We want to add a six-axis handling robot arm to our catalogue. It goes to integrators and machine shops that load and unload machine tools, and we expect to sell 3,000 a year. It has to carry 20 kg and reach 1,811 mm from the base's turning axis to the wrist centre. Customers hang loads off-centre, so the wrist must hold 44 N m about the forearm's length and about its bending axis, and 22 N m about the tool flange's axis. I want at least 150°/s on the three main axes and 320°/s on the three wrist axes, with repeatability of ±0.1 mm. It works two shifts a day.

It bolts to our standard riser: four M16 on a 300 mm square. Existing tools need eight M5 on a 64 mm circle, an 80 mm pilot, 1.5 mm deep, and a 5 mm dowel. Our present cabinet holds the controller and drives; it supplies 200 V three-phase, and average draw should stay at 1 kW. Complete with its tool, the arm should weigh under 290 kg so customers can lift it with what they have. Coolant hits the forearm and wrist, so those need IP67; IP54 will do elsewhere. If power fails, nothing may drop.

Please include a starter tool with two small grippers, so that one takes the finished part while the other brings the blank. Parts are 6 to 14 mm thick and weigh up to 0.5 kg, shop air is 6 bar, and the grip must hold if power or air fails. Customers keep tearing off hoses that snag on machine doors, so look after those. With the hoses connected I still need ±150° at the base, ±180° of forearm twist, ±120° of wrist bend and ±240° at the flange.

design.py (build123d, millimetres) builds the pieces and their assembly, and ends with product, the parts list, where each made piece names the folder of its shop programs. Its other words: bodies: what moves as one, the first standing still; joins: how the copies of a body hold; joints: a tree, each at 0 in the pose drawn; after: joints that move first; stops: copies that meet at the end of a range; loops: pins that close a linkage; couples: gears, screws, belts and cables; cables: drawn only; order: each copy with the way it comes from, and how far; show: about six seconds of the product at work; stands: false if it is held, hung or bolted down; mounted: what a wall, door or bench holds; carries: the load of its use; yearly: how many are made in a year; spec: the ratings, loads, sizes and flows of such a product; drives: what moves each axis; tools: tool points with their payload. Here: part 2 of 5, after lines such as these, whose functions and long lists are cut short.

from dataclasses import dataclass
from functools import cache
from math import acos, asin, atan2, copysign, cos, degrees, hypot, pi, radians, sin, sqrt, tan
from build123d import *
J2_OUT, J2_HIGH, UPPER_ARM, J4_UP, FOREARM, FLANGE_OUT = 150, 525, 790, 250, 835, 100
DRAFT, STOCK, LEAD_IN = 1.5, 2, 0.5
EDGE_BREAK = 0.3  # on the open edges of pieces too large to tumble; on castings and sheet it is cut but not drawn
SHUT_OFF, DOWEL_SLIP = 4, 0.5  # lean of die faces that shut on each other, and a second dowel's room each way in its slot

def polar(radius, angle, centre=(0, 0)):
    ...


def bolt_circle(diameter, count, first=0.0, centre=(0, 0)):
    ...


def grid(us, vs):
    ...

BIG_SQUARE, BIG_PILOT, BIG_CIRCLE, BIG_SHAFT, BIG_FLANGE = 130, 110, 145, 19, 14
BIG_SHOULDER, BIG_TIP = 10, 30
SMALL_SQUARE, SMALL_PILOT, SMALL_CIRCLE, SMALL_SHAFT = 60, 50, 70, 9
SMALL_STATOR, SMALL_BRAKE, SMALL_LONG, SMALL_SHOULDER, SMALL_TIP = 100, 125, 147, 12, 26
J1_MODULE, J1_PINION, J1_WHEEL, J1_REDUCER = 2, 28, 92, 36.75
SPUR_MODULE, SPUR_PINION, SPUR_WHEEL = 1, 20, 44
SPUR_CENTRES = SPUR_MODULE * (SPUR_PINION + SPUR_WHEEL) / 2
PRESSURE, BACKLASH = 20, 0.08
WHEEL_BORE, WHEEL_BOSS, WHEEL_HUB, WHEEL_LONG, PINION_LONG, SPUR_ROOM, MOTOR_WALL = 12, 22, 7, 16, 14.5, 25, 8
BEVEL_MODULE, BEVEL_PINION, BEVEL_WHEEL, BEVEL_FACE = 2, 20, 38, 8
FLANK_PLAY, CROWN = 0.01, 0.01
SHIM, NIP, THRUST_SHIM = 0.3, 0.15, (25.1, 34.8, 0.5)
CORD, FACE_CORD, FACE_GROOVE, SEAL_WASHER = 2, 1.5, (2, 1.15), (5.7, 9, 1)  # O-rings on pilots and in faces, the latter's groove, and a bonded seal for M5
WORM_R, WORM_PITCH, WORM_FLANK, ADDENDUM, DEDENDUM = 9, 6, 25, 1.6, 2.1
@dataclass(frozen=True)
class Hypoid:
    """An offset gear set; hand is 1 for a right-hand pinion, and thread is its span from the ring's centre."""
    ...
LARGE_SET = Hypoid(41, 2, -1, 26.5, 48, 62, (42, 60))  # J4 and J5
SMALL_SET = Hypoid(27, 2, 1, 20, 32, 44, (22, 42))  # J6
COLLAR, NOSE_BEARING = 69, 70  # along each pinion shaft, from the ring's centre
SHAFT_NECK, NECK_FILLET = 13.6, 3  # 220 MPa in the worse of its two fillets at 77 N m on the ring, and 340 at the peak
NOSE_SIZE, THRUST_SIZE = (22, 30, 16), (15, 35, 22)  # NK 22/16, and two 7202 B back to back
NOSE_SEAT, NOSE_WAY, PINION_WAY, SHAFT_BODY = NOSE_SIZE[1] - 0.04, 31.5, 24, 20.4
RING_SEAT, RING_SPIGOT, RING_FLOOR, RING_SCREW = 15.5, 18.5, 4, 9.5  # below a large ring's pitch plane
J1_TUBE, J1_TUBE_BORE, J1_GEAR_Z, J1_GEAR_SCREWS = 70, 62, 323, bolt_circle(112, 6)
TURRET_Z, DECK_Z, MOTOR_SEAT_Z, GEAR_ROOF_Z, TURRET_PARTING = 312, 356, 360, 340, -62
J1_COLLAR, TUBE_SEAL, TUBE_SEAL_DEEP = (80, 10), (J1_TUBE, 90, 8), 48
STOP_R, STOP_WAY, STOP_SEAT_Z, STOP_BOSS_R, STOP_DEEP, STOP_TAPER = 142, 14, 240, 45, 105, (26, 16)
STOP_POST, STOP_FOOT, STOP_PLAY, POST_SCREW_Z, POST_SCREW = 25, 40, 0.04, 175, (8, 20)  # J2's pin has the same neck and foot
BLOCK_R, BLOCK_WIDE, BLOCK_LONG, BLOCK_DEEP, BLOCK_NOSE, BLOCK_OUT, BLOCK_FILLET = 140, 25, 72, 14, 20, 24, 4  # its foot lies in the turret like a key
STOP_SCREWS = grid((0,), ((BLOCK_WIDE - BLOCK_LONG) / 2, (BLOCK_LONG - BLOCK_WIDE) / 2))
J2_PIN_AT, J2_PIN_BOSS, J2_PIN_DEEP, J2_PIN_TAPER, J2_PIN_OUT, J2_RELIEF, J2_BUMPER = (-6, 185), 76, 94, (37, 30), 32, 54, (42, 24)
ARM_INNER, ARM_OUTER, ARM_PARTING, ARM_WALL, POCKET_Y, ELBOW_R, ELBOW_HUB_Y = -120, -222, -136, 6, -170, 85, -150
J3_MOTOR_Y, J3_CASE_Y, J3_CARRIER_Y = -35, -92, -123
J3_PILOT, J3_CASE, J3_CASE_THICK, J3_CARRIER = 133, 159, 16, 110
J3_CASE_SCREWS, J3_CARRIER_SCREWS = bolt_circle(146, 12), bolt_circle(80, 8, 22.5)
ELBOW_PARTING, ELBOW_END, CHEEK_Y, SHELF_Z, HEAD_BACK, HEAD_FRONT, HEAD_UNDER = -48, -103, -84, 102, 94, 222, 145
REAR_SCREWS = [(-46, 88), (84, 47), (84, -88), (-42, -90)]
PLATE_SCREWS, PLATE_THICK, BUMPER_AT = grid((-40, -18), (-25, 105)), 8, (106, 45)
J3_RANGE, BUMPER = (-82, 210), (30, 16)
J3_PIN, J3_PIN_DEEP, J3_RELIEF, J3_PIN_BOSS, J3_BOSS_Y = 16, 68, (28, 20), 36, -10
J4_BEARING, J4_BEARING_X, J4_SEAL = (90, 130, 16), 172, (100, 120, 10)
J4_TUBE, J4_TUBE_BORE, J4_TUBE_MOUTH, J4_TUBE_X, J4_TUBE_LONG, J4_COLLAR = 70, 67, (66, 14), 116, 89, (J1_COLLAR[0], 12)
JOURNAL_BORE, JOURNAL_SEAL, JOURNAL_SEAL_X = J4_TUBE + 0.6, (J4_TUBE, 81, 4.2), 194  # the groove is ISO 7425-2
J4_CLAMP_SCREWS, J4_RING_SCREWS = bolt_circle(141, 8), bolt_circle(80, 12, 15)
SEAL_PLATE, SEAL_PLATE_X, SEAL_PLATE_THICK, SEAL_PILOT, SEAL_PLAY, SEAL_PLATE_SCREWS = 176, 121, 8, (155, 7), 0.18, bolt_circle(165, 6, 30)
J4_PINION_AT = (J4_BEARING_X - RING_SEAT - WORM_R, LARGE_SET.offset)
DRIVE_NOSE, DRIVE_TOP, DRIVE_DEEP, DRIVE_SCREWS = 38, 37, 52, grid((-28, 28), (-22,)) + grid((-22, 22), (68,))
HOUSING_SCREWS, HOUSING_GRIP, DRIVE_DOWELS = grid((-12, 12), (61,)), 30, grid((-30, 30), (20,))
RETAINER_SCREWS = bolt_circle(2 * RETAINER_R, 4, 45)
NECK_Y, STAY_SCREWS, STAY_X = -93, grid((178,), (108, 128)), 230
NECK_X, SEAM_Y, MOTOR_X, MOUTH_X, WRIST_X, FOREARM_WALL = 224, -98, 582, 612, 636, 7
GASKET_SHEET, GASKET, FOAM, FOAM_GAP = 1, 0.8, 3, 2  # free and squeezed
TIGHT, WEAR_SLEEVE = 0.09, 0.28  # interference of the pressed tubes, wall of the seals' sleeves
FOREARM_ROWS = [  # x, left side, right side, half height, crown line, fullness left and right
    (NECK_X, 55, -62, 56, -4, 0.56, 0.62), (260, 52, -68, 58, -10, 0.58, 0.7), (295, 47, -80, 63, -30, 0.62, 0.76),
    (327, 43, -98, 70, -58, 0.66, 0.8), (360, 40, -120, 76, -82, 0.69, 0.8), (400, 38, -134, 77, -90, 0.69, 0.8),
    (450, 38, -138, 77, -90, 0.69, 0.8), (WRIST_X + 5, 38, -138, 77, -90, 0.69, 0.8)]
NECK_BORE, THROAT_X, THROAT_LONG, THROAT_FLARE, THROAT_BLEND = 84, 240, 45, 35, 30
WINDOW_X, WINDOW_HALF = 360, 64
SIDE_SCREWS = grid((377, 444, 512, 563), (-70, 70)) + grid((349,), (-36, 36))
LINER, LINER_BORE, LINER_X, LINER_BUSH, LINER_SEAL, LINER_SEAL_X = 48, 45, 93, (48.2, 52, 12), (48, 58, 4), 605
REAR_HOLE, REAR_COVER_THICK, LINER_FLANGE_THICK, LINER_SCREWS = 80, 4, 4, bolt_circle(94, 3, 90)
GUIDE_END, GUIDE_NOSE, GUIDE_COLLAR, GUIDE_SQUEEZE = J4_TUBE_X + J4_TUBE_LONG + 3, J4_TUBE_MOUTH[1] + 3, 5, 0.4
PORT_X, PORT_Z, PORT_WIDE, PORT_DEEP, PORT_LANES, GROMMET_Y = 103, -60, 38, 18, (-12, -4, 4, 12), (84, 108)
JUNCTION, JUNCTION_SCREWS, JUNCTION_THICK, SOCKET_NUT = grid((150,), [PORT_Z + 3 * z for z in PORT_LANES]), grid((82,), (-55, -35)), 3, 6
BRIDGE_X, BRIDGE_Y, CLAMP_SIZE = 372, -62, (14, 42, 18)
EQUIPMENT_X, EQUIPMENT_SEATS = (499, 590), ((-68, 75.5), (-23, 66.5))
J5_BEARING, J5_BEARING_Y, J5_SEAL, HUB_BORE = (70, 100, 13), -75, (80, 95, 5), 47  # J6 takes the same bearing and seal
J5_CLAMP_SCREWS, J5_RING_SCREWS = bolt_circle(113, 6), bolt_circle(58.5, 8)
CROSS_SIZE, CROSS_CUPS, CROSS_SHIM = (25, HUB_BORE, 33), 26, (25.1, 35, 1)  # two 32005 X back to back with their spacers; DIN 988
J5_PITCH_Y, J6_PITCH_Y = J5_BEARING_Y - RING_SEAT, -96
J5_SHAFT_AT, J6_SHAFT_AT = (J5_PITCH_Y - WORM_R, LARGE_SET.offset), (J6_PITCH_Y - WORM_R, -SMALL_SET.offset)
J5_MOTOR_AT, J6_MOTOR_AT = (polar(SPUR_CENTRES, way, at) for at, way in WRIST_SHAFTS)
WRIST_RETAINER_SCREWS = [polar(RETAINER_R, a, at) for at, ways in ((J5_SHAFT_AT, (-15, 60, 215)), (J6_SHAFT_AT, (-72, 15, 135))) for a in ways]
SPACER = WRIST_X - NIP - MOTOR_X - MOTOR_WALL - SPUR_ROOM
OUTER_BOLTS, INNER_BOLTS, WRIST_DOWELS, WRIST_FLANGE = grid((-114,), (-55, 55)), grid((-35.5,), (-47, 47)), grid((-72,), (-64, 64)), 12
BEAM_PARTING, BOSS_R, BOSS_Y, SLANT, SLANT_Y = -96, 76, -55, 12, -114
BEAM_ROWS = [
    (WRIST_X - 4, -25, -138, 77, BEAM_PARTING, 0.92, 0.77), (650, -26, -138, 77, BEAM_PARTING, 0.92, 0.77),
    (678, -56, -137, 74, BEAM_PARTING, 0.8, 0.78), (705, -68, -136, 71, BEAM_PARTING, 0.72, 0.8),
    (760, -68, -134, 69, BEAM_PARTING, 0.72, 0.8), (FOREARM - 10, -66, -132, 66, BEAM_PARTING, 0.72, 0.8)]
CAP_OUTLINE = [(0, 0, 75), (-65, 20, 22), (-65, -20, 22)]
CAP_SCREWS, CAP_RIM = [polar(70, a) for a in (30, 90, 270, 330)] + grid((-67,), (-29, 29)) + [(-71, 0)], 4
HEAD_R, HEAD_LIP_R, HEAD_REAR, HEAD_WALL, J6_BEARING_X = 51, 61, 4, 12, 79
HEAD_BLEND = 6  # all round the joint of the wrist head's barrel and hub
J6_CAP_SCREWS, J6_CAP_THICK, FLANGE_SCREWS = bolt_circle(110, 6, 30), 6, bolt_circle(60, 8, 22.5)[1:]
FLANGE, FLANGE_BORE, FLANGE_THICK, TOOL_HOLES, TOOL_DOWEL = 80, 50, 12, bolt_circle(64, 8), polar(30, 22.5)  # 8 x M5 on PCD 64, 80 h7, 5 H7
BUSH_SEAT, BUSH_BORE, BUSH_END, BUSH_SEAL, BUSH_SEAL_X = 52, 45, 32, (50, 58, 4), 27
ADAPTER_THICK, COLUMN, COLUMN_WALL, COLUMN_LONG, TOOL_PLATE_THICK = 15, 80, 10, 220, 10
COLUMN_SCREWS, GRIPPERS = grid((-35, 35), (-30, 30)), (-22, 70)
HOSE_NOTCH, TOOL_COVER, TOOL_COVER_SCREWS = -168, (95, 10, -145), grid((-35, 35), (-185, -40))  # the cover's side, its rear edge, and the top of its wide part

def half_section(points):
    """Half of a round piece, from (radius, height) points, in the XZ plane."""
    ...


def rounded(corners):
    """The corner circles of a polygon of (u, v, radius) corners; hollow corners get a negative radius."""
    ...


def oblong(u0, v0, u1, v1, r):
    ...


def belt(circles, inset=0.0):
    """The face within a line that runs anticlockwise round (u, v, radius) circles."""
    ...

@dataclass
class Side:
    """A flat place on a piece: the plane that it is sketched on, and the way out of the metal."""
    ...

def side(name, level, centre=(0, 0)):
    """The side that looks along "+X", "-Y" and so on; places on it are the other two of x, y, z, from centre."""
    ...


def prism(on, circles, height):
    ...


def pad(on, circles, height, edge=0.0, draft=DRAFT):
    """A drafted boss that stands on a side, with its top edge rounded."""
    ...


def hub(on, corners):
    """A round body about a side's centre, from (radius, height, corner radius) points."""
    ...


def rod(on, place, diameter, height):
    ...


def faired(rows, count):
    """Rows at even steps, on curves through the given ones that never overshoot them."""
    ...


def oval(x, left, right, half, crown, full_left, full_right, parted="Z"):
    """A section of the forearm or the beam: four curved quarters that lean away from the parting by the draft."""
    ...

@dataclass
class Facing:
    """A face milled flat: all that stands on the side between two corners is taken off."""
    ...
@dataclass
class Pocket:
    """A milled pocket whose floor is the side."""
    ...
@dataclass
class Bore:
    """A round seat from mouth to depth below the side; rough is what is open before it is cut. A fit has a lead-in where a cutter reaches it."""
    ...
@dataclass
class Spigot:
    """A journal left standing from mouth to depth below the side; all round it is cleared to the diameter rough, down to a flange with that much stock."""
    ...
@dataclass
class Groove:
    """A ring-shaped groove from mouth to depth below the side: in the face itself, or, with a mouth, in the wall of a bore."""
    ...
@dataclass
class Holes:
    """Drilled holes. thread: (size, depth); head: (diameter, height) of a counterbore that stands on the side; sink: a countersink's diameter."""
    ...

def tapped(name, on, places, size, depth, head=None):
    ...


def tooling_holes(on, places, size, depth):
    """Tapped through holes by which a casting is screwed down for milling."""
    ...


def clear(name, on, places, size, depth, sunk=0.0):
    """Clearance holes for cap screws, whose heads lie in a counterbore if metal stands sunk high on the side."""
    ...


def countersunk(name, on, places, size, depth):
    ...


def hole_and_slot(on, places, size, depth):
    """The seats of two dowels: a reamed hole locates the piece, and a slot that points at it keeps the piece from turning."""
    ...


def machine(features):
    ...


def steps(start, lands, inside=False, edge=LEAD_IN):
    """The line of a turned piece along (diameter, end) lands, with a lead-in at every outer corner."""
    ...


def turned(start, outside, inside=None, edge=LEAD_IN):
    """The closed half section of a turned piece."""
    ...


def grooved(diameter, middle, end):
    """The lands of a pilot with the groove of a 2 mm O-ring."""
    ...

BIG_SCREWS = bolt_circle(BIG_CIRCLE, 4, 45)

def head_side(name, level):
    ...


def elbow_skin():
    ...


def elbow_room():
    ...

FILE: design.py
J3_CASE_SEAT, J3_MOTOR_SEAT, SHELF = side("-Y", J3_CASE_Y), side("+Y", J3_MOTOR_Y), side("+Z", SHELF_Z)
HEAD_REAR_FACE, HEAD_FACE, DRIVE_SEAT = head_side("-X", HEAD_BACK), head_side("+X", HEAD_FRONT), side("-Z", HEAD_UNDER, J4_PINION_AT)
J4_PLUG, J3_PLUG = side("+Z", J4_UP + 101, (156, 0)), side("-Y", CHEEK_Y + 1, (143, 17))
J3_INLET = side("-Z", -ELBOW_R - 2, (0, -55))
ELBOW = [
    tooling_holes(side("-Y", CHEEK_Y), [(-90, -42), (-78, 72), (112, 12), (172, 60), (172, 0)], 6, 44),
    tooling_holes(side("+X", 109), grid((-20, 20, 55, 90), (128,)), 8, 27),
    Facing("reducer face", J3_CASE_SEAT, (-96, -88, 88, 88), 2),
    Pocket("zero mark", J3_CASE_SEAT.deeper(1), [(-95, 0, 1.6), (-83, 0, 1.6)], 1),
    Bore("reducer pilot", J3_CASE_SEAT, J3_PILOT, 38, 104),
    tapped("reducer screws", J3_CASE_SEAT, J3_CASE_SCREWS, 6, 16),
    tapped("stay screws", side("-Y", NECK_Y), STAY_SCREWS, 6, 12),
    Bore("stop pin relief", side("-Y", CHEEK_Y), *J3_RELIEF, place=BUMPER_AT, fit=False),
    Bore("stop pin", side("-Y", CHEEK_Y), J3_PIN, J3_PIN_DEEP, mouth=J3_RELIEF[1], place=BUMPER_AT),
    countersunk("stop pin screw", side("+Y", J3_BOSS_Y), [BUMPER_AT], 6, 9),
    tapped("equipment holes", side("-Y", -97), [(108, J4_UP + 15), (108, J4_UP - 20)], 6, 5),
    Holes("pin holes", side("-Y", -97), grid((108,), (J4_UP + 3, J4_UP - 8)), 3.3, 4),
    tapped("clip holes", side("-Y", NECK_Y), grid((119,), (141, 156)), 4, 8),
    tapped("spare port", J3_PLUG, [(0, 0)], 10, 11, head=(16, 2)),  # blind: the grease goes in under the hub
    tapped("grease inlet", J3_INLET, [(0, 0)], 10, 11),
    Holes("grease way", J3_INLET, [(0, 0)], 6.6, 36),
    Pocket("motor face", J3_MOTOR_SEAT, oblong(-66, -66, 66, 66, 20), 2),
    Bore("motor pilot", J3_MOTOR_SEAT, BIG_PILOT, 20, 104),
    tapped("motor screws", J3_MOTOR_SEAT, BIG_SCREWS, 8, 14),
    Facing("front face", HEAD_FACE, (-100, -114, 125, 108), 5),
    Bore("seal seat", HEAD_FACE, J4_SEAL[1], J4_SEAL[2], 110),
    Bore("journal way", HEAD_FACE, 116, 35, 110, 10, fit=False),
    tapped("junction screws", HEAD_FACE, JUNCTION_SCREWS, 5, 11),
    Facing("rear face", HEAD_REAR_FACE, (-100, -114, 125, 108), 5),
    Bore("cable room", HEAD_REAR_FACE, SEAL_PLATE + 0.6, SEAL_PLATE_X - HEAD_BACK, 148, fit=False),
    Bore("seal plate pilot", head_side("-X", SEAL_PLATE_X), SEAL_PILOT[0], SEAL_PILOT[1] + 3, 148),
    Bore("gear room", HEAD_REAR_FACE, 154, J4_BEARING_X + NIP - HEAD_BACK, 110, SEAL_PLATE_X + SEAL_PILOT[1] - HEAD_BACK, fit=False),
    Bore("bearing seat", HEAD_REAR_FACE, J4_BEARING[1], J4_BEARING_X + J4_BEARING[2] + SHIM - HEAD_BACK, 110, J4_BEARING_X + NIP - HEAD_BACK),
    tapped("clamp ring screws", head_side("-X", J4_BEARING_X + NIP), J4_CLAMP_SCREWS, 5, 13),
    tapped("seal plate screws", head_side("-X", SEAL_PLATE_X), SEAL_PLATE_SCREWS, 4, 10),
    tapped("cover screws", HEAD_REAR_FACE, REAR_SCREWS, 4, 10),
    Pocket("cable port", HEAD_REAR_FACE.deeper(PORT_DEEP), oblong(28, PORT_Z - PORT_WIDE / 2, 132, PORT_Z + PORT_WIDE / 2, 9), PORT_DEEP),
    Pocket("drive seat", side("-Z", HEAD_UNDER), oblong(110, -7, 186, 120, 11), 6),
    Bore("drive pilot", DRIVE_SEAT, DRIVE_NOSE, 46),
    tapped("drive screws", DRIVE_SEAT, DRIVE_SCREWS + HOUSING_SCREWS, 5, 13),
    Facing("shelf", SHELF, (-112, -90, 68, 125), 5),
    tapped("plate screws", SHELF, PLATE_SCREWS, 6, 21),
    tapped("oil plug", J4_PLUG, [(0, 0)], 10, 28, head=(16, 4))]


def make_elbow_housing():
    with BuildPart() as elbow:
        add(elbow_skin())
        add(elbow_room(), mode=Mode.SUBTRACT)
        machine(ELBOW)
    return elbow.part


def pinion_seats(on, along, rough, places, wall=None):
    """The bearing seats of pinion shafts, from a side that lies so far along them; the needle bearing passes freely through the first wall."""
    floor = along - NOSE_BEARING
    mouth, seat = floor - NOSE_SIZE[2], THRUST_SIZE[2] + THRUST_SHIM[2] - NIP
    return [*(Bore("thrust bearing", on, THRUST_SIZE[1], seat, rough, place=at) for at in places),
            *(Bore("bearing way", on, NOSE_WAY, wall or mouth, rough, seat, at, fit=False) for at in places),
            *(Bore("nose bearing", on, NOSE_SEAT, floor, rough, mouth, at, lead_in=not wall) for at in places)]


DRIVE_OUTLINE = oblong(-36, -31, 36, 76, 9)
DRIVE_ROOM = [(-13, -13, 11.5), (13, -13, 11.5), (13, 13, 11.5), (0, SPUR_CENTRES, 20), (-13, 13, 11.5)]


@cache
def drive_housing_skin():
    with BuildPart() as skin:
        add(pad(side("+Z", -DRIVE_DEEP - 1.5), DRIVE_OUTLINE, DRIVE_DEEP + 3))
        add(hub(side("+Z", 0), [(0, 0, 0), (21.5, 0, 0), (20.5, DRIVE_TOP + 1.5, 0), (0, DRIVE_TOP + 1.5, 0)]))
        add(pad(side("+Z", -DRIVE_DEEP - 2), [(u, v, r - 1.5) for u, v, r in DRIVE_ROOM], SPUR_ROOM + 0.5, 3, 2), mode=Mode.SUBTRACT)
        add(hub(side("+Z", 0), [(0, -30, 0), (13, -30, 0), (11, DRIVE_TOP + 3, 0), (0, DRIVE_TOP + 3, 0)]), mode=Mode.SUBTRACT)
    return skin.part


DRIVE_FLOOR, J4_DRAIN = side("-Z", SPUR_ROOM + NIP - DRIVE_DEEP), side("+Y", 75.9, (0, 11 - DRIVE_DEEP))
DRIVE_BOTTOM, HOUSING_SEAT, J4_THRUST = side("-Z", -DRIVE_DEEP), side("-Z", -HOUSING_GRIP), J4_UP - HEAD_UNDER + DRIVE_DEEP - SPUR_ROOM
DRIVE_HOUSING = [
    Facing("motor side", DRIVE_BOTTOM, (-38, -33, 38, 78), 1.5),
    Pocket("gear room", DRIVE_FLOOR, DRIVE_ROOM, SPUR_ROOM + NIP),
    *[Bore("room for a motor screw", DRIVE_BOTTOM, 12, 7, place=at, fit=False) for at in bolt_circle(SMALL_CIRCLE, 4, 45, (0, SPUR_CENTRES))],
    *pinion_seats(DRIVE_FLOOR, J4_THRUST - NIP, 22, [(0, 0)]),
    tapped("retainer screws", DRIVE_FLOOR, RETAINER_SCREWS, 4, 10),
    tapped("oil drain", J4_DRAIN, [(0, 0)], 10, 27),
    clear("housing screws", HOUSING_SEAT, HOUSING_SCREWS, 5, HOUSING_GRIP + 2, sunk=DRIVE_DEEP - HOUSING_GRIP),
    Holes("plate dowels", DRIVE_BOTTOM, DRIVE_DOWELS, 5, 8, reamed=True),
    Facing("nose", side("+Z", DRIVE_TOP), (-23, -23, 23, 23), 1.5),
    Bore("pinion way", side("+Z", DRIVE_TOP), PINION_WAY, 3, 22, fit=False),
    Spigot("pilot", side("+Z", DRIVE_TOP), DRIVE_NOSE - 0.04, DRIVE_TOP, 170, flange=1.5),
    clear("drive screws", side("+Z", 0), DRIVE_SCREWS, 5, DRIVE_DEEP + 1)]


def make_drive_housing():
    with BuildPart() as housing:
        add(drive_housing_skin())
        machine(DRIVE_HOUSING)
    return housing.part


@cache
def forearm_body():
    with BuildPart() as body:
        loft([oval(*row) for row in faired(FOREARM_ROWS, 20)])
    return body.part


@cache
def forearm_skin():
    with BuildPart() as skin:
        add(forearm_body())
        add(hub(side("+X", 0), [(0, J4_BEARING_X, 0), (47.5, J4_BEARING_X + 1.5, 0), (47.5, 186, 0), (52.5, 186.5, 0), (52.5, NECK_X + 4, 0), (0, NECK_X + 4, 0)]))
        for way in "+-":  # the cover's side, the mouth and the wrist face are drafted
            add(pad(side(way + "Z", 0), oblong(WRIST_X + 3, -170, 700, 80, 3), 90, draft=-1), mode=Mode.SUBTRACT)
            add(pad(side(way + "Z", 0), oblong(300, -170, MOTOR_X - 3, SEAM_Y - 3, 3), 90, draft=-1), mode=Mode.SUBTRACT)
            add(pad(side(way + "Z", 0), oblong(MOUTH_X, -24, 680, 80, 4), 90, draft=-1), mode=Mode.SUBTRACT)
    return skin.part


# The wrist face keeps a land for its sealant of 7 all round this pocket, and of 3.5 at the bolts
SPUR_POCKET = [(*J6_SHAFT_AT, 24.5), (*J6_MOTOR_AT, 27), (-50, 5, 12.5), (*J5_MOTOR_AT, 27), (*J5_SHAFT_AT, 24.3)]


@cache
def forearm_room():
    w = FOREARM_WALL
    rows = [(min(max(x, NECK_X + 8), MOTOR_X - STOCK), left - w, right + w + 2, half - w, *rest) for x, left, right, half, *rest in FOREARM_ROWS]
    with BuildPart() as room:
        loft([oval(*row) for row in faired(rows, 18)])
        split(bisect_by=Plane.XZ.offset(-SEAM_Y - 13), keep=Keep.BOTTOM)
        add(prism(side("-Y", -70), rounded([(WINDOW_X, -WINDOW_HALF, 26), (MOTOR_X - 4, -WINDOW_HALF, 6), (MOTOR_X - 4, WINDOW_HALF, 6), (WINDOW_X, WINDOW_HALF, 26)]), 36))
        add(rod(side("+X", J4_BEARING_X - 4), (0, 0), 61, 70))
        neck, wide = NECK_BORE / 2, NECK_BORE / 2 + THROAT_LONG * tan(radians(THROAT_FLARE))
        add(hub(side("+X", 0), [(neck, NECK_X, 0), (neck, THROAT_X, THROAT_BLEND), (wide, THROAT_X + THROAT_LONG, 0), (wide, NECK_X, 0)]), mode=Mode.SUBTRACT)
        flare = [(0, GUIDE_END - 8, 0), (29, GUIDE_END - 8, 0), (neck, GUIDE_END + 2, 5), (neck, NECK_X + 9, 0), (0, NECK_X + 9, 0)]
        add(hub(side("+X", 0), flare))  # the journal widens where the leads leave their guide
        add(hub(side("+X", 0), [(0, MOTOR_X - 4, 0), (29, MOTOR_X - 4, 0), (21, MOTOR_X + 12, 0), (0, MOTOR_X + 12, 0)]))  # leads the liner in
        for place in ((0, 0), J5_MOTOR_AT, J6_MOTOR_AT):
            add(rod(side("+X", MOTOR_X - 10), place, 44, 72))
        add(prism(side("+X", MOTOR_X + MOTOR_WALL + STOCK), [(y, z, r - STOCK) for y, z, r in SPUR_POCKET], 50))
        add(prism(side("+Z", -90, (BRIDGE_X, BRIDGE_Y)), oblong(-8, 0, 8, 9, 2), 180), mode=Mode.SUBTRACT)  # bridge for the lead clamps
        add([rod(side("+Z", z - 13.5), (EQUIPMENT_X[0], y), 14, 20) for y, z in EQUIPMENT_SEATS], mode=Mode.SUBTRACT)  # bosses keep the equipment holes blind
    return room.part


JOURNAL_END, SEAM, FOREARM_FACE = side("-X", J4_BEARING_X + RING_SPIGOT - RING_SEAT), side("-Y", SEAM_Y), side("+X", WRIST_X)
WRIST_MOTOR_SCREWS = [p for at in (J5_MOTOR_AT, J6_MOTOR_AT) for p in bolt_circle(SMALL_CIRCLE, 4, 45, at)]
SPUR_FLOOR, WRIST_PLUG = side("+X", MOTOR_X + MOTOR_WALL), side("+Z", 74, (612, -64))
BRIDGE, LEAD_CLAMPS = side("-Y", BRIDGE_Y), [(BRIDGE_X, z) for _, z in (J5_MOTOR_AT, J6_MOTOR_AT)]
FOREARM_CUTS = [
    Facing("cover face", SEAM, (310, -82, MOTOR_X - 20, 82), 4),
    Pocket("cover end", SEAM, oblong(MOTOR_X - 30, -95, MOTOR_X, 95, 11), 42),
    Pocket("motor face", side("-Y", -37), [(MOTOR_X - 10.5, -59, 10.5), (MOTOR_X - 10.5, 59, 10.5)], 62),
    tapped("cover screws", SEAM, SIDE_SCREWS, 4, 9),
    tapped("lead clamp screws", BRIDGE, LEAD_CLAMPS, 4, 11),
    Facing("wrist face", FOREARM_FACE, (-142, -82, -18, 82), 3),
    Pocket("gear room", SPUR_FLOOR, SPUR_POCKET, WRIST_X - MOTOR_X - MOTOR_WALL),
    *[Bore("motor pilot", FOREARM_FACE, SMALL_PILOT, WRIST_X - MOTOR_X + 1, 44, place=at) for at in (J5_MOTOR_AT, J6_MOTOR_AT)],
    Bore("mouth", FOREARM_FACE, LINER_SEAL[1] + 2, WRIST_X - MOUTH_X + 2, 44, fit=False),
    Bore("liner seal", FOREARM_FACE, LINER_SEAL[1], WRIST_X - LINER_SEAL_X, 44, WRIST_X - MOUTH_X + 2),
    Bore("liner bush", FOREARM_FACE, LINER_BUSH[1], WRIST_X - LINER_SEAL_X + LINER_BUSH[2], 44, WRIST_X - LINER_SEAL_X),
    Bore("liner way", FOREARM_FACE, LINER + 1, WRIST_X - MOTOR_X, 44, WRIST_X - LINER_SEAL_X + LINER_BUSH[2], fit=False),
    clear("motor screws", SPUR_FLOOR, WRIST_MOTOR_SCREWS, 5, MOTOR_WALL + 1, sunk=WRIST_X - MOTOR_X - MOTOR_WALL),
    Holes("outer wrist bolts", FOREARM_FACE, OUTER_BOLTS, 8.4, WRIST_X - MOTOR_X + 1),  # ISO 273 fine
    tapped("inner wrist bolts", FOREARM_FACE, INNER_BOLTS, 8, 21),
    Holes("dowels", FOREARM_FACE, WRIST_DOWELS, 6, 10, reamed=True),
    Facing("journal end", JOURNAL_END, (-50, -50, 50, 50), 3.5),
    Spigot("bearing seat", JOURNAL_END, J4_BEARING[0], 13, 108),
    Spigot("seal track", JOURNAL_END, J4_SEAL[0], 48.5, 108, 13),
    Bore("tube way", JOURNAL_END, JOURNAL_BORE, 32, 61),
    Groove("seal groove", side("-X", J4_BEARING_X), *JOURNAL_SEAL[:2], JOURNAL_SEAL_X + JOURNAL_SEAL[2] - J4_BEARING_X, JOURNAL_SEAL_X - J4_BEARING_X),
    tapped("ring screws", JOURNAL_END, J4_RING_SCREWS, 5, 13),
    *[tapped("equipment holes", side("+Z", z), grid(EQUIPMENT_X, (y,)), 6, 8, head=(9, 6)) for y, z in EQUIPMENT_SEATS],
    tapped("oil plug", WRIST_PLUG, [(0, 0)], 10, 24, head=(16, 4))]


def make_forearm():
    with BuildPart() as forearm:
        add(forearm_skin())
        add(forearm_room(), mode=Mode.SUBTRACT)
        machine(FOREARM_CUTS)
    return forearm.part


def side_cover_bounds():
    """As cast, the open front end leans, since the die's halves shut there; it is milled square."""
    return pad(side("-Y", SEAM_Y + 1), oblong(331, -100, MOTOR_X + STOCK, 100, 5), 50, draft=SHUT_OFF)

@cache
def side_cover_hollow():
    rows = [(WINDOW_X + 4, -60, -108, 44, -86, 0.8, 0.8), (385, -60, -124, 60, -88, 0.8, 0.85), (410, -60, -130, 64, -90, 0.8, 0.87),
            (450, -60, -133.5, 65, -90, 0.8, 0.87), (MOTOR_X + 6, -60, -133.5, 65, -90, 0.8, 0.9)]
    with BuildPart() as hollow:
        loft([oval(*row) for row in faired(rows, 14)])
        add(pad(side("-Y", SEAM_Y + 3), oblong(WINDOW_X + 5, -100, 640, 100, 12), 50, draft=10), mode=Mode.INTERSECT)
        add(side_cover_bounds(), mode=Mode.INTERSECT)
    return hollow.part


@cache
def side_cover_skin():
    with BuildPart() as skin:
        add(forearm_body())
        add(side_cover_bounds(), mode=Mode.INTERSECT)
        add(side_cover_hollow(), mode=Mode.SUBTRACT)
    return skin.part


SIDE_SEAL, SIDE_SCREW_SEAT = side("+Y", SEAM_Y - GASKET), side("-Y", SEAM_Y - GASKET - 4)
SIDE_COVER = [
    Facing("sealing face", SIDE_SEAL, (325, -80, MOTOR_X + 2 * STOCK, 80), 2),
    clear("edge screws", SIDE_SEAL, SIDE_SCREWS[:-2], 4, 28),
    clear("rear screws", SIDE_SEAL, SIDE_SCREWS[-2:], 4, 18),
    Pocket("front end", side("-Y", SEAM_Y - 0.4), [(MOTOR_X - FOAM_GAP + 10.5, z, 10.5) for z in (-80, 80)], 42),
    *[Pocket("screw seat", SIDE_SCREW_SEAT, [(x, z, 4.5), (x, z + copysign(9, z), 4.5)], 28) for x, z in SIDE_SCREWS[:-2]],
    *[Pocket("edge notch", side("-Y", y), oblong(MOTOR_X - 11, z - 12, MOTOR_X + 4, z + 12, 4.5), stock)
      for y, z, stock in ((-110, -80, 17), (-135.5, 0, 3), (-110, 80, 17))],  # blind, so that the foam strip still seals
    *[Pocket("rear seat", SIDE_SCREW_SEAT, [(x, z, 4.5), (x - 1, z, 4.5)], 16) for x, z in SIDE_SCREWS[-2:]]]


def make_side_cover():
    with BuildPart() as cover:
        add(side_cover_skin())
        machine(SIDE_COVER)
    return cover.part


def boss_side(name, level):
    return side(name, level, (FOREARM, 0))


SLANT_PLANE = Plane((FOREARM, SLANT_Y, 0), (*polar(1, SLANT), 0), (*polar(1, SLANT - 90), 0))
CAP_SEAT = Side(SLANT_PLANE, SLANT_PLANE.z_dir)


@cache
def wrist_beam_skin():
    with BuildPart() as skin:
        loft([oval(*row, "Y") for row in faired(BEAM_ROWS, 20)])
        add(hub(boss_side("-Y", 0), [(0, -BOSS_Y - STOCK, 0), (BOSS_R - 1, -BOSS_Y - STOCK, 9), (BOSS_R, -BEAM_PARTING, 0), (BOSS_R - 1, 131, 0), (0, 131, 0)]))
        for way in "+-":
            add(pad(side(way + "Y", BEAM_PARTING), oblong(600, -90, WRIST_X - STOCK, 90, 3), 75, draft=-0.7), mode=Mode.SUBTRACT)
        split(bisect_by=SLANT_PLANE.offset(STOCK), keep=Keep.BOTTOM)
    return skin.part


@cache
def wrist_beam_room():
    with BuildPart() as room:
        add(hub(boss_side("-Y", 0), [(0, 48, 0), (42, 48, 0), (42, 77, 0), (61.5, 77, 3), (61.5, 138, 0), (0, 138, 0)]))
        loft([oval(x, left, right, half, BEAM_PARTING, 0.72, 0.8) for x, left, right, half in ((664, -56, -130, 66), (705, -75, -129, 64), (FOREARM - NOSE_BEARING - NOSE_SIZE[2], -75, -127, 62))])
        for place in (J5_SHAFT_AT, J6_SHAFT_AT):
            add(rod(side("+X", WRIST_X - 6), place, 20, 165))
    return room.part


BEAM_FACE, BOSS_FACE, J5_CLAMP_SEAT = side("-X", WRIST_X), boss_side("+Y", BOSS_Y), boss_side("-Y", J5_BEARING_Y)
WRIST_BEAM = [
    Facing("boss face", BOSS_FACE, (-78, -78, 78, 78), STOCK),
    Bore("seal seat", BOSS_FACE, J5_SEAL[1], J5_SEAL[2], 84),
    Bore("hub way", BOSS_FACE, 90, 8, 84, 5, fit=False),
    Bore("gear room", J5_CLAMP_SEAT.deeper(-57), 128, 57 + NIP, 84, fit=False),
    Bore("bearing seat", J5_CLAMP_SEAT.deeper(NIP), J5_BEARING[1], J5_BEARING[2] + SHIM - NIP, 84),
    tapped("clamp ring screws", J5_CLAMP_SEAT.deeper(NIP), J5_CLAMP_SCREWS, 4, 10),
    Facing("forearm face", BEAM_FACE, (-142, -82, -20, 82), STOCK),
    Holes("pinion ways", BEAM_FACE, [J5_SHAFT_AT, J6_SHAFT_AT], PINION_WAY, 150),
    *pinion_seats(BEAM_FACE, FOREARM - WRIST_X, PINION_WAY, [J5_SHAFT_AT, J6_SHAFT_AT], wall=29),
    tapped("retainer screws", BEAM_FACE, WRIST_RETAINER_SCREWS, 4, 10),
    tapped("outer bolts", BEAM_FACE, OUTER_BOLTS, 8, 19),
    *hole_and_slot(BEAM_FACE, WRIST_DOWELS, 6, 10),
    clear("inner bolts", BEAM_FACE, INNER_BOLTS, 8, WRIST_FLANGE + 1),
    *[Pocket("bolt seat", side("+Y", y - 8), oblong(WRIST_X + WRIST_FLANGE, z - 11, 680, z + 11, 4.5), 20) for y, z in INNER_BOLTS],
    Facing("cover face", CAP_SEAT, (-110, -80, 82, 80), 2.5),
    tapped("cover screws", CAP_SEAT, CAP_SCREWS, 4, 7)]


def make_wrist_beam():
    with BuildPart() as beam:
        add(wrist_beam_skin())
        add(wrist_beam_room(), mode=Mode.SUBTRACT)
        machine(WRIST_BEAM)
    return beam.part


@cache
def wrist_cover_skin():
    crown, top = [(6, 0, 46), (-62, 12, 18), (-62, -12, 18)], Pos(0, 0, 21) * Rot(0, -10, 0)
    with BuildPart() as skin:
        loft([Pos(0, 0, -1.5) * belt(CAP_OUTLINE), Pos(0, 0, 8) * Rot(0, -2.5, 0) * belt(CAP_OUTLINE, 0.5), top * belt(crown)], ruled=True)
        hollow = [(2, 0, 58), (-30, 12, 26), (-30, -12, 26)]
        loft([Pos(0, 0, -2) * belt(hollow), top * Pos(4, 0, -5) * belt(hollow, 14)], ruled=True, mode=Mode.SUBTRACT)
    return skin.part


CAP_PLUG = side("+Z", 11, (-14, 56))
WRIST_COVER = [
    Facing("sealing face", side("-Z", 0), (-90, -78, 78, 78), 1.5),
    clear("screws", side("+Z", CAP_RIM), CAP_SCREWS, 4, CAP_RIM + 1, sunk=14),
    tapped("oil plug", CAP_PLUG, [(0, 0)], 10, 14, head=(16, 10))]


def make_wrist_cover():
    with BuildPart() as cover:
        add(wrist_cover_skin())
        machine(WRIST_COVER)
    return cover.part


HUB_END, HEAD_MOUTH = side("-Y", J5_PITCH_Y + RING_SPIGOT), side("+X", J6_BEARING_X + J5_BEARING[2])


@cache
def wrist_head_skin():
    with BuildPart() as skin:
        add(hub(side("+X", 0), [(0, HEAD_REAR - 1, 0), (HEAD_R - 4, HEAD_REAR - 1, 10), (HEAD_R, 70, 0), (HEAD_R + 2, 77.5, 2), (HEAD_LIP_R, 78, 2),
                                (HEAD_LIP_R, 96, 0), (0, 96, 0)]))
        add(hub(side("-Y", 0), [(0, 25, 0), (32, 26, 5), (42.5, 44, 6), (42.5, 64, 0), (37.5, 64.5, 0), (37.5, 76, 0), (0, 76, 0)]))
        fillet(skin.edges(Select.NEW), HEAD_BLEND)
        for way in "+-":  # the mouth, the hub's end and the back are drafted
            add([pad(side(way + "Z", 0), oblong(*corners, 3), 70, draft=-1.5) for corners in ((95 - NIP, -70, 110, 70), (-50, -90, 50, -74.5), (-20, HEAD_BLEND - 24, HEAD_REAR - 0.5, 60))],
                mode=Mode.SUBTRACT)
    return skin.part


@cache
def wrist_head_room():
    with BuildPart() as room:
        add(hub(side("+X", 0), [(0, -2, 0), (23, -2, 0), (23, HEAD_WALL + 2, 0), (39, HEAD_WALL + 2, 3), (39, 99, 0), (0, 99, 0)]))
        add(hub(side("-Y", 0), [(0, 31.5, 0), (20, 31.5, 3), (20, 78, 0), (0, 78, 0)]))
    return room.part


WRIST_HEAD = [
    Facing("mouth", HEAD_MOUTH.deeper(NIP), (-64, -64, 64, 64), 3),
    Bore("O-ring recess", HEAD_MOUTH, J5_BEARING[1] + 2 * FACE_GROOVE[0], FACE_GROOVE[1], 78, fit=False),
    Bore("bearing seat", HEAD_MOUTH, J5_BEARING[1], J5_BEARING[2] + SHIM, 78, FACE_GROOVE[1]),
    Bore("ring relief", HEAD_MOUTH, 90, 15, 78, 13, fit=False),
    Bore("gear room", HEAD_MOUTH, 82, 92 - HEAD_WALL, 46, 15, fit=False),
    Bore("bush seat", HEAD_MOUTH, BUSH_SEAT, 90 + HEAD_BLEND, 46, 92 - HEAD_WALL),
    tapped("cap screws", HEAD_MOUTH.deeper(NIP), J6_CAP_SCREWS, 4, 8),
    Facing("hub end", HUB_END, (-40, -40, 40, 40), 2.5),
    Spigot("bearing seat", HUB_END, J5_BEARING[0], 10, 88),
    Spigot("seal track", HUB_END, J5_SEAL[0] - 0.2, 19, 88, 10),  # the lip keeps a wheel off it, so its wear sleeve is bonded
    Bore("pinion room", HUB_END, 44.5, 42.5, fit=False),
    Bore("pinion bearings", HUB_END, HUB_BORE, CROSS_CUPS, 44.5),
    tapped("ring screws", HUB_END, J5_RING_SCREWS, 5, 13)]


def make_wrist_head():
    with BuildPart() as head:
        add(wrist_head_skin())
        add(wrist_head_room(), mode=Mode.SUBTRACT)
        machine(WRIST_HEAD)
    return head.part


# ================================================================ gears and shafts
def round_piece(profile, features=()):
    """A piece that is turned and then drilled or milled."""
    with BuildPart() as piece:
        revolve(half_section(profile), Axis.Z)
        machine(features)
    return piece.part


def half_tooth(module, teeth, radius, play):
    """Half the angle that an involute tooth takes at a radius."""
    pitch, involute = module * teeth / 2, lambda a: tan(a) - a
    base = pitch * cos(radians(PRESSURE))
    return degrees((pi * module / 2 - play) / (2 * pitch) + involute(radians(PRESSURE)) - involute(acos(min(base / radius, 1))))


def spur_outline(module, teeth):
    """Involute teeth, the first on +X; their tips stand past the blank."""
    pitch = module * teeth / 2
    root, tip = pitch - 1.25 * module, pitch + 1.1 * module
    foot = max(root, pitch * cos(radians(PRESSURE)))
    radii, edges = [foot + (tip - foot) * t for t in (0, 0.12, 0.35, 0.65, 1)], []
    for k in range(teeth):
        rise, fall = ([polar(r, 360 * k / teeth + way * half_tooth(module, teeth, r, BACKLASH)) for r in (root, *radii)] for way in (-1, 1))
        onward = polar(root, 360 * (k + 1) / teeth - half_tooth(module, teeth, root, BACKLASH))
        edges += [Edge.make_spline([Vector(*p) for p in flank[1:]]) for flank in (rise, fall)]
        edges += [Edge.make_line(rise[-1], fall[-1]), Edge.make_line(fall[0], onward)] + [Edge.make_line(*flank[:2]) for flank in (rise, fall) if foot > root]
    return Face(Wire(edges))


KEYWAY = {9: (3, 5.9), 12: (4, 7.8), 19: (6, 12.3), 22: (6, 13.8)}  # DIN 6885: shaft, width and reach from the axis


def keyway(bore):
    wide, reach = KEYWAY[bore]
    Box(reach, wide, 400, align=(Align.MIN, Align.CENTER, Align.CENTER), mode=Mode.SUBTRACT)


def spur_gear(profile, module, teeth, keyed=None, features=()):
    with BuildPart() as gear:
        revolve(half_section(profile), Axis.Z)
        extrude(Pos(0, 0, -50) * spur_outline(module, teeth), 100, dir=(0, 0, 1), mode=Mode.INTERSECT)
        if keyed:
            keyway(keyed)
        machine(features)
    return gear.part


J1_PINION_BLANK = steps(-38, [(J1_MODULE * (J1_PINION + 2), -22), (34, -BIG_SHOULDER)], edge=0) + steps(-38, [(26, -BIG_TIP - 0.5), (BIG_SHAFT, -BIG_SHOULDER)], True)
J1_WHEEL_BLANK = steps(0, [(J1_MODULE * (J1_WHEEL + 2), 14)], edge=0) + steps(14, [(95, 16.4), (86, 17)], edge=0) + steps(16, [(86, 17), (80, 26.5)])[4:] + steps(0, [(90, 3), (74, 26.5)], True)
J1_WHEEL_SEAT = side("+Z", 14)
J1_WHEEL_HOLES = [countersunk("screws", J1_WHEEL_SEAT, J1_GEAR_SCREWS, 6, 14.5)]
PINION_BLANK = (steps(-SMALL_SHOULDER - PINION_LONG, [(SPUR_MODULE * (SPUR_PINION + 2), -SMALL_SHOULDER)], edge=0)
                + steps(-SMALL_SHOULDER - PINION_LONG, [(SMALL_SHAFT, -SMALL_SHOULDER)], True, 0.3))
WHEEL_BLANK = steps(0, [(WHEEL_BOSS, WHEEL_HUB), (SPUR_MODULE * (SPUR_WHEEL + 2), WHEEL_LONG)], edge=0) + steps(0, [(WHEEL_BORE, WHEEL_LONG)], True, 0.3)


def make_j1_pinion():
    return spur_gear(J1_PINION_BLANK, J1_MODULE, J1_PINION, BIG_SHAFT)


def make_j1_centre_gear():
    return spur_gear(J1_WHEEL_BLANK, J1_MODULE, J1_WHEEL, features=J1_WHEEL_HOLES)


@cache
def make_spur_pinion():
    return spur_gear(PINION_BLANK, SPUR_MODULE, SPUR_PINION, SMALL_SHAFT)


@cache
def make_spur_wheel():
    return spur_gear(WHEEL_BLANK, SPUR_MODULE, SPUR_WHEEL, WHEEL_BORE)


def thread_half(radius):
    """Half the width of a hypoid pinion's thread at a radius."""
    return WORM_PITCH / 4 - (radius - WORM_R) * tan(radians(WORM_FLANK))


def hypoid_flank(gears, radius, height, way):
    """A point on one flank of a ring's first tooth gap; height is from the pitch plane.
    The flank is the envelope of the pinion's thread as the two turn together, crowned toward its ends and its tip."""
    base, down = gears.teeth * WORM_PITCH / (2 * pi), WORM_R - height
    play = FLANK_PLAY + CROWN * (((2 * radius - gears.inner - gears.outer) / (gears.outer - gears.inner)) ** 2 + (height / ADDENDUM) ** 2)
    chord = sqrt((WORM_R + DEDENDUM + 0.2) ** 2 - down ** 2)

    def swept(across):
        aside, wind = gears.offset + across, gears.starts * WORM_PITCH * atan2(across, down) / (2 * pi)
        return asin(aside / radius) + (sqrt(radius ** 2 - aside ** 2) - wind + way * (thread_half(hypot(across, down)) + play)) / base

    angle = way * max(way * swept(chord * k / 60) for k in range(-60, 61))
    return (*polar(radius, gears.hand * degrees(angle)), height)


def tooth_gap(left, right):
    """The outline between two flanks, each given as points from root to tip."""
    left, right = ([Vector(p) for p in flank] for flank in (left, right))
    return Wire([Edge.make_spline(left), Edge.make_line(left[-1], right[-1]), Edge.make_spline(right[::-1]), Edge.make_line(right[0], left[0])])


def hypoid_ring(gears, profile, keyed=None, features=()):
    radii = [gears.inner - 0.5 + (gears.outer - gears.inner + 1) * k / 6 for k in range(7)]
    heights = (-DEDENDUM, -1.3, -0.4, 0.7, ADDENDUM + 0.2)
    gap = Solid.make_loft([tooth_gap(*([hypoid_flank(gears, r, h, way) for h in heights] for way in (-1, 1))) for r in radii])
    with BuildPart() as ring:
        revolve(half_section(profile), Axis.Z)
        if keyed:
            keyway(keyed)
        machine(features)
        with PolarLocations(0, gears.teeth):
            add(gap, mode=Mode.SUBTRACT)
    return ring.part


def ring_blank(gears, start, hubs, bore, floor):
    rim = [(gears.outer, hubs[-1][1]), (gears.outer, ADDENDUM), (gears.inner, ADDENDUM), (gears.inner, floor)]
    return steps(start, [*hubs, (2 * gears.outer, ADDENDUM)])[:-3] + rim + steps(start, [(bore, floor)], True)


RING_SCREW_SEAT = side("+Z", -RING_SCREW)
# Three M5 clamp the J6 ring and the cones to the bevel pinion with 30 kN through a stiff plate. Friction on the cones' side alone carries 50 N m
# against the 37 at the peak; the key, which clocks the ring, would bear that at 70 MPa
J6_RING_BORE, J6_RING_HUB, J6_HUB_ENDS, J6_RING_FLOOR, RING_KEY, END_PLATE, END_SCREWS = 22, 34, (-19.5, 11.5), 2.5, (6, 25), 8, bolt_circle(11, 3, 60)
J4_RING_BLANK = ring_blank(LARGE_SET, -RING_SPIGOT, [(J4_BEARING[0], SHIM - RING_SEAT), (106, -10)], J4_TUBE + 0.4, -RING_SCREW)
J5_RING_BLANK = ring_blank(LARGE_SET, -RING_SPIGOT, [(J5_BEARING[0], SHIM - RING_SEAT), (80, -10)], 43.5, -RING_FLOOR)
J6_RING_BLANK = turned(J6_HUB_ENDS[0], [(J6_RING_HUB, -8), (2 * SMALL_SET.outer, ADDENDUM), (J6_RING_HUB, J6_HUB_ENDS[1])], [(J6_RING_BORE, J6_HUB_ENDS[1])])
J6_RING_CUTS = [Groove("trough", side("+Z", ADDENDUM), J6_RING_HUB + 4, 2 * SMALL_SET.inner, ADDENDUM + J6_RING_FLOOR)]
J4_RING_HOLES = [clear("screws", RING_SCREW_SEAT, J4_RING_SCREWS, 5, 9.2)]
J5_RING_HOLES = [clear("screws", RING_SCREW_SEAT, J5_RING_SCREWS, 5, 9.2, sunk=6)]


def make_j4_ring_gear():
    return hypoid_ring(LARGE_SET, J4_RING_BLANK, features=J4_RING_HOLES)


def make_j5_ring_gear():
    return hypoid_ring(LARGE_SET, J5_RING_BLANK, features=J5_RING_HOLES)


def make_j6_ring_gear():
    return hypoid_ring(SMALL_SET, J6_RING_BLANK, J6_RING_BORE, J6_RING_CUTS)


@dataclass(frozen=True)
class PinionShaft:
    """A hypoid pinion on its shaft. Along it, from the ring's centre: the thrust bearing's outer face, and the spur wheel's hub."""
    gears: Hypoid
    bearing: float
    wheel: float

    @property
    def lands(self):
        nut = self.wheel + WHEEL_LONG
        return [(2 * (WORM_R + ADDENDUM), self.gears.thread[1]), (SHAFT_NECK, COLLAR), (NOSE_SIZE[0], NOSE_BEARING + NOSE_SIZE[2] + 2), (SHAFT_BODY, self.bearing - THRUST_SIZE[2]),
                (THRUST_SIZE[0], self.bearing - 0.5), (WHEEL_BORE, nut - 2.5), (8.4, nut - 0.5), (10, nut + 7)]

    @property
    def key_seat(self):
        return [Pocket("key seat", side("+X", 3.5), [(0, self.wheel + z, 2) for z in (3.5, 9.5)], 2.5)]


J4_SHAFT = PinionShaft(LARGE_SET, J4_THRUST, J4_THRUST)
J5_SHAFT, J6_SHAFT = (PinionShaft(gears, FOREARM - WRIST_X + NIP, FOREARM - WRIST_X + NIP + SPACER) for gears in (LARGE_SET, SMALL_SET))
WORM_ROOT = WORM_R - 2


def inner_circle(piece, z):
    return piece.edges().filter_by(GeomType.CIRCLE).filter_by_position(Axis.Z, z - 0.1, z + 0.1).sort_by(SortBy.RADIUS)[0]


def pinion_shaft(shaft):
    gears, over = shaft.gears, WORM_R + ADDENDUM + 0.3
    lead, (first, last) = gears.starts * WORM_PITCH, gears.thread
    worm, (neck, _), *journals = shaft.lands
    section = half_section([(r, way * (WORM_PITCH / 2 - thread_half(r))) for r, way in ((WORM_ROOT, -1), (over, -1), (over, 1), (WORM_ROOT, 1))])
    groove = sweep(section, Edge.make_helix(lead, lead, WORM_R, lefthand=gears.hand < 0), is_frenet=True)
    with BuildPart() as piece:
        revolve(Rot(0, 0, 90) * half_section(turned(first, [worm, (neck, NOSE_BEARING)])), Axis.Z)
        fillet(inner_circle(piece, last), NECK_FILLET)
        for k in range((first - lead) // WORM_PITCH, last // WORM_PITCH):
            with Locations((0, 0, (k + 0.5) * WORM_PITCH)):
                add(groove, mode=Mode.SUBTRACT)
        revolve(Rot(0, 0, 90) * half_section(turned(COLLAR, journals)), Axis.Z)
        fillet(inner_circle(piece, COLLAR), NECK_FILLET)
        machine(shaft.key_seat)
    return piece.part


def make_j4_pinion_shaft():
    return pinion_shaft(J4_SHAFT)


def make_j5_pinion_shaft():
    return pinion_shaft(J5_SHAFT)


def make_j6_pinion_shaft():
    return pinion_shaft(J6_SHAFT)


BEVEL_CONE = BEVEL_MODULE * hypot(BEVEL_PINION, BEVEL_WHEEL) / 2
BEVEL_TOE = 1 - BEVEL_FACE / BEVEL_CONE


def bevel_point(teeth, share, height, across=0.0):
    """A point at a share of the cone distance from the apex, and at a height over the pitch cone as measured at the heel."""
    cone = asin(BEVEL_MODULE * teeth / 2 / BEVEL_CONE)
    return share * (BEVEL_CONE * sin(cone) + height * cos(cone)), share * across, share * (BEVEL_CONE * cos(cone) - height * sin(cone))


def bevel_flank(teeth, share, height, way):
    """A point on one flank of a bevel's first tooth gap: the involute of its back cone."""
    virtual = teeth / cos(asin(BEVEL_MODULE * teeth / 2 / BEVEL_CONE))
    pitch = BEVEL_MODULE * virtual / 2
    up, across = polar(pitch + height, way * (180 / virtual - half_tooth(BEVEL_MODULE, virtual, pitch + height, FLANK_PLAY)))
    return bevel_point(teeth, share, up - pitch, across)


def bevel_gear(teeth, profile, features):
    heights = [h * BEVEL_MODULE for h in (-1.25, -0.9, -0.6, -0.3, 0, 0.6, 1.15)]
    sections = [tooth_gap(*([bevel_flank(teeth, share, h, way) for h in heights] for way in (-1, 1))) for share in (0.7, 1.1)]
    with BuildPart() as gear:
        revolve(Rot(0, 0, 180 / teeth) * half_section(profile), Axis.Z)
        machine(features)
        with PolarLocations(0, teeth):
            add(Solid.make_loft(sections, ruled=True), mode=Mode.SUBTRACT)
    return gear.part


def bevel_tips(teeth):
    return [bevel_point(teeth, share, BEVEL_MODULE)[::2] for share in (BEVEL_TOE, 1)]


(PINION_TOE, PINION_HEEL), (WHEEL_TOE, WHEEL_HEEL) = bevel_tips(BEVEL_PINION), bevel_tips(BEVEL_WHEEL)
CROSS_BEARING, CROSS_KEY, CROSS_END, SPINDLE_END = 42.5, (7.5, 0, 91.5), J6_HUB_ENDS[1] - J6_PITCH_Y - 1, FLANGE_OUT - FLANGE_THICK
CROSS_STUB, FLANGE_PILOT = J6_RING_BORE - 0.02, J5_BEARING[0] - 0.03  # sliding fits
CROSS_SHIMS = (CROSS_BEARING - CROSS_SHIM[2], CROSS_BEARING + CROSS_SIZE[2])  # the first sets the bevels, the second the J6 ring
BEVEL_PINION_BLANK = [(0, PINION_TOE[1]), PINION_TOE, PINION_HEEL, (16, 40.1),
                      *steps(40, [(32, CROSS_SHIMS[0]), (CROSS_SIZE[0], CROSS_SHIMS[1] + 0.7), (CROSS_STUB, CROSS_END)])[2:], (0, CROSS_END)]
BEVEL_WHEEL_BLANK = [WHEEL_TOE, WHEEL_HEEL, *steps(0, [(2 * WHEEL_HEEL[0], J6_BEARING_X), (J5_BEARING[0], SPINDLE_END)])[2:],
                     *steps(WHEEL_TOE[1], [(BUSH_SEAL[1], BUSH_SEAL_X), (BUSH_SEAL[0] + 2, BUSH_END + 2), (FLANGE_BORE, SPINDLE_END)], True)]
BEVEL_PINION_CUTS = [Pocket("key seat", side("+X", CROSS_KEY[0]), [(0, CROSS_KEY[2] + way * (RING_KEY[1] - RING_KEY[0]) / 2, RING_KEY[0] / 2) for way in (-1, 1)], 3.5),
                     tapped("end screws", side("+Z", CROSS_END), END_SCREWS, 5, 13)]
BEVEL_WHEEL_CUTS = [tapped("flange screws", side("+Z", SPINDLE_END), FLANGE_SCREWS, 4, 10)]


def make_bevel_pinion():
    return bevel_gear(BEVEL_PINION, BEVEL_PINION_BLANK, BEVEL_PINION_CUTS)


def make_bevel_gear():
    return bevel_gear(BEVEL_WHEEL, BEVEL_WHEEL_BLANK, BEVEL_WHEEL_CUTS)


# ================================================================ turned and sawn pieces
def necked_pin(deep, taper, tip):
    """A stop pin whose thick foot spares its socket when its neck bends."""
    foot, neck = (STOP_FOOT - STOP_PLAY) / 2, STOP_POST / 2
    return [(foot - 1, -deep), (foot, 1 - deep), (foot, -taper[0]), (neck, -taper[1]), (neck, tip - 1), (neck - 1, tip), (0, tip), (0, -deep)]


J1_TUBE_PROFILE = turned(-J1_COLLAR[1], [*grooved(J1_COLLAR[0] + TIGHT, -J1_COLLAR[1] / 2, 0), (J1_TUBE, 118)], [(J1_TUBE_BORE, 118)])
STOP_PROFILE, J2_PIN_PROFILE = necked_pin(STOP_DEEP, STOP_TAPER, TURRET_Z - BLOCK_FILLET - STOP_SEAT_Z), necked_pin(J2_PIN_DEEP, J2_PIN_TAPER, J2_PIN_OUT)
J3_PIN_PROFILE = turned(-J3_PIN_DEEP, [(J3_PIN - STOP_PLAY, BUMPER[1])])
J2_PIN_HOLES, J3_PIN_HOLES = ([tapped("screw", side("-Z", -deep), [(0, 0)], 6, 12)] for deep in (J2_PIN_DEEP, J3_PIN_DEEP))
STOP_BLOCK_HOLES = [countersunk("screws", side("+Z", BLOCK_DEEP), STOP_SCREWS, 8, BLOCK_DEEP + 0.5)]
J4_TUBE_LEAD = (0.7, 2.5)  # opens the journal's seal
J4_TUBE_PROFILE = [*steps(0, [*grooved(J4_COLLAR[0] + TIGHT, J4_COLLAR[1] / 2, J4_COLLAR[1]), (J4_TUBE, J4_TUBE_LONG)])[:-2],
                   (J4_TUBE / 2, J4_TUBE_LONG - J4_TUBE_LEAD[1]), (J4_TUBE / 2 - J4_TUBE_LEAD[0], J4_TUBE_LONG),
                   *steps(0, [(J4_TUBE_BORE, J4_TUBE_LONG - J4_TUBE_MOUTH[1]), (J4_TUBE_MOUTH[0], J4_TUBE_LONG)], True)]
END_PLATE_PROFILE, END_PLATE_HOLES = turned(0, [(J6_RING_HUB, END_PLATE)]), [clear("screws", side("+Z", END_PLATE), END_SCREWS, 5, END_PLATE + 0.5)]
SPACER_PROFILE = turned(0, [(WHEEL_BOSS, SPACER)], [(WHEEL_BORE + 0.2, SPACER)], 0.3)
SEAL_PLATE_PROFILE = turned(-SEAL_PILOT[1], [*grooved(SEAL_PILOT[0] - SEAL_PLAY, -SEAL_PILOT[1] / 2, 0), (SEAL_PLATE, SEAL_PLATE_THICK)],
                            [(J4_COLLAR[0], SEAL_PLATE_X - J4_TUBE_X), (74, SEAL_PLATE_THICK)])
SEAL_PLATE_HOLES = [countersunk("screws", side("+Z", SEAL_PLATE_THICK), SEAL_PLATE_SCREWS, 4, SEAL_PLATE_THICK + 0.2)]
J6_CAP_PROFILE = turned(0, [(2 * HEAD_LIP_R, J6_CAP_THICK)], [(90, J6_CAP_THICK - J5_SEAL[2]), (J5_SEAL[1], J6_CAP_THICK)], 0.3)
J6_CAP_HOLES = [countersunk("screws", side("+Z", J6_CAP_THICK), J6_CAP_SCREWS, 4, J6_CAP_THICK + 0.2)]
BUSH_PROFILE = turned(HEAD_REAR, [(BUSH_SEAT + TIGHT, HEAD_WALL), (56, HEAD_WALL + 2), (BUSH_SEAL[0], BUSH_END)], [(BUSH_BORE, BUSH_END)])
FLANGE_PROFILE = turned(SPINDLE_END, [(FLANGE_PILOT, J6_BEARING_X + J5_BEARING[2] + SHIM), (FLANGE, FLANGE_OUT)], [(FLANGE_BORE, FLANGE_OUT)], 0.3)
FLANGE_FACE, FLANGE_SCREW_SEAT = side("+Z", FLANGE_OUT), side("+Z", FLANGE_OUT - 4.5)
FLANGE_HOLES = [clear("flange screws", FLANGE_SCREW_SEAT, FLANGE_SCREWS, 4, 7.7, sunk=5), tapped("tool screws", FLANGE_FACE, TOOL_HOLES, 5, 6.5),
                Holes("tool dowel", FLANGE_FACE, [TOOL_DOWEL], 5, 6, reamed=True)]
ADAPTER_PROFILE = turned(-ADAPTER_THICK, [(106, 1.5)], [(46, 0), (FLANGE + 0.04, 1.5)], 0.3)
ADAPTER_SEAT, ADAPTER_SCREWS = side("+Z", -6), TOOL_HOLES[1::2]
ADAPTER_DOWEL = (-TOOL_DOWEL[1], -TOOL_DOWEL[0])
ADAPTER_HOLES = [clear("column screws", ADAPTER_SEAT, COLUMN_SCREWS, 5, 9.2, sunk=8), clear("flange screws", side("+Z", 0), ADAPTER_SCREWS, 5, ADAPTER_THICK + 0.2),
                 Holes("dowel", side("+Z", 0), [ADAPTER_DOWEL], 5, 7, reamed=True)]
COLUMN_HOLES = [tapped("adapter screws", side("+Z", 0), COLUMN_SCREWS, 5, 13), tapped("plate screws", side("-Z", -COLUMN_LONG), COLUMN_SCREWS, 5, 13),
                tapped("cover screws", side("-Y", -COLUMN / 2), TOOL_COVER_SCREWS, 4, 8),
                Pocket("hose notch", side("+X", COLUMN / 2 - COLUMN_WALL), [(y, HOSE_NOTCH + ADAPTER_THICK, 11) for y in (-50, -20)], COLUMN_WALL + 1)]

LINER_LONG, LINER_LEAD = MOUTH_X - LINER_X, (0.6, 2)
LINER_PROFILE = [(LINER / 2, 0), (LINER / 2, LINER_LONG - LINER_LEAD[1]), (LINER / 2 - LINER_LEAD[0], LINER_LONG), *steps(0, [(LINER_BORE, LINER_LONG)], True, EDGE_BREAK)]
LINER_FLANGE_PROFILE = [*steps(-REAR_COVER_THICK, [(REAR_HOLE - 0.5, 0), (104, LINER_FLANGE_THICK), (54, 7)]),
                        *steps(0, [(LINER_BORE, LINER_X - HEAD_BACK), (LINER + 0.2, 7)], True)[:-2], (LINER_BORE / 2, -2), (LINER_BORE / 2 + 2, -REAR_COVER_THICK)]
LINER_FLANGE_HOLES = [tapped("cover screws", side("-Z", 0), LINER_SCREWS, 4, 6)]


def make_j1_cable_tube():
    return round_piece(J1_TUBE_PROFILE)


def make_stop_post():
    return round_piece(STOP_PROFILE)


def make_stop_block():
    with BuildPart() as block:
        with BuildSketch(Plane.YZ) as tee:
            Rectangle(BLOCK_LONG + 2, BLOCK_DEEP, align=(Align.CENTER, Align.MIN))
            Rectangle(BLOCK_NOSE, BLOCK_DEEP + BLOCK_OUT, align=(Align.CENTER, Align.MIN))
            fillet(tee.vertices().group_by(Axis.Y)[1].sort_by(Axis.X)[1:3], BLOCK_FILLET)
        extrude(amount=BLOCK_WIDE, both=True)
        with BuildSketch():
            SlotOverall(BLOCK_LONG, BLOCK_WIDE, rotation=90)
        extrude(amount=BLOCK_DEEP + BLOCK_OUT, mode=Mode.INTERSECT)
        machine(STOP_BLOCK_HOLES)
    return block.part


def make_j2_stop_pin():
    return round_piece(J2_PIN_PROFILE, J2_PIN_HOLES)


def make_j3_stop_pin():
    return round_piece(J3_PIN_PROFILE, J3_PIN_HOLES)


def make_end_plate():
    return round_piece(END_PLATE_PROFILE, END_PLATE_HOLES)
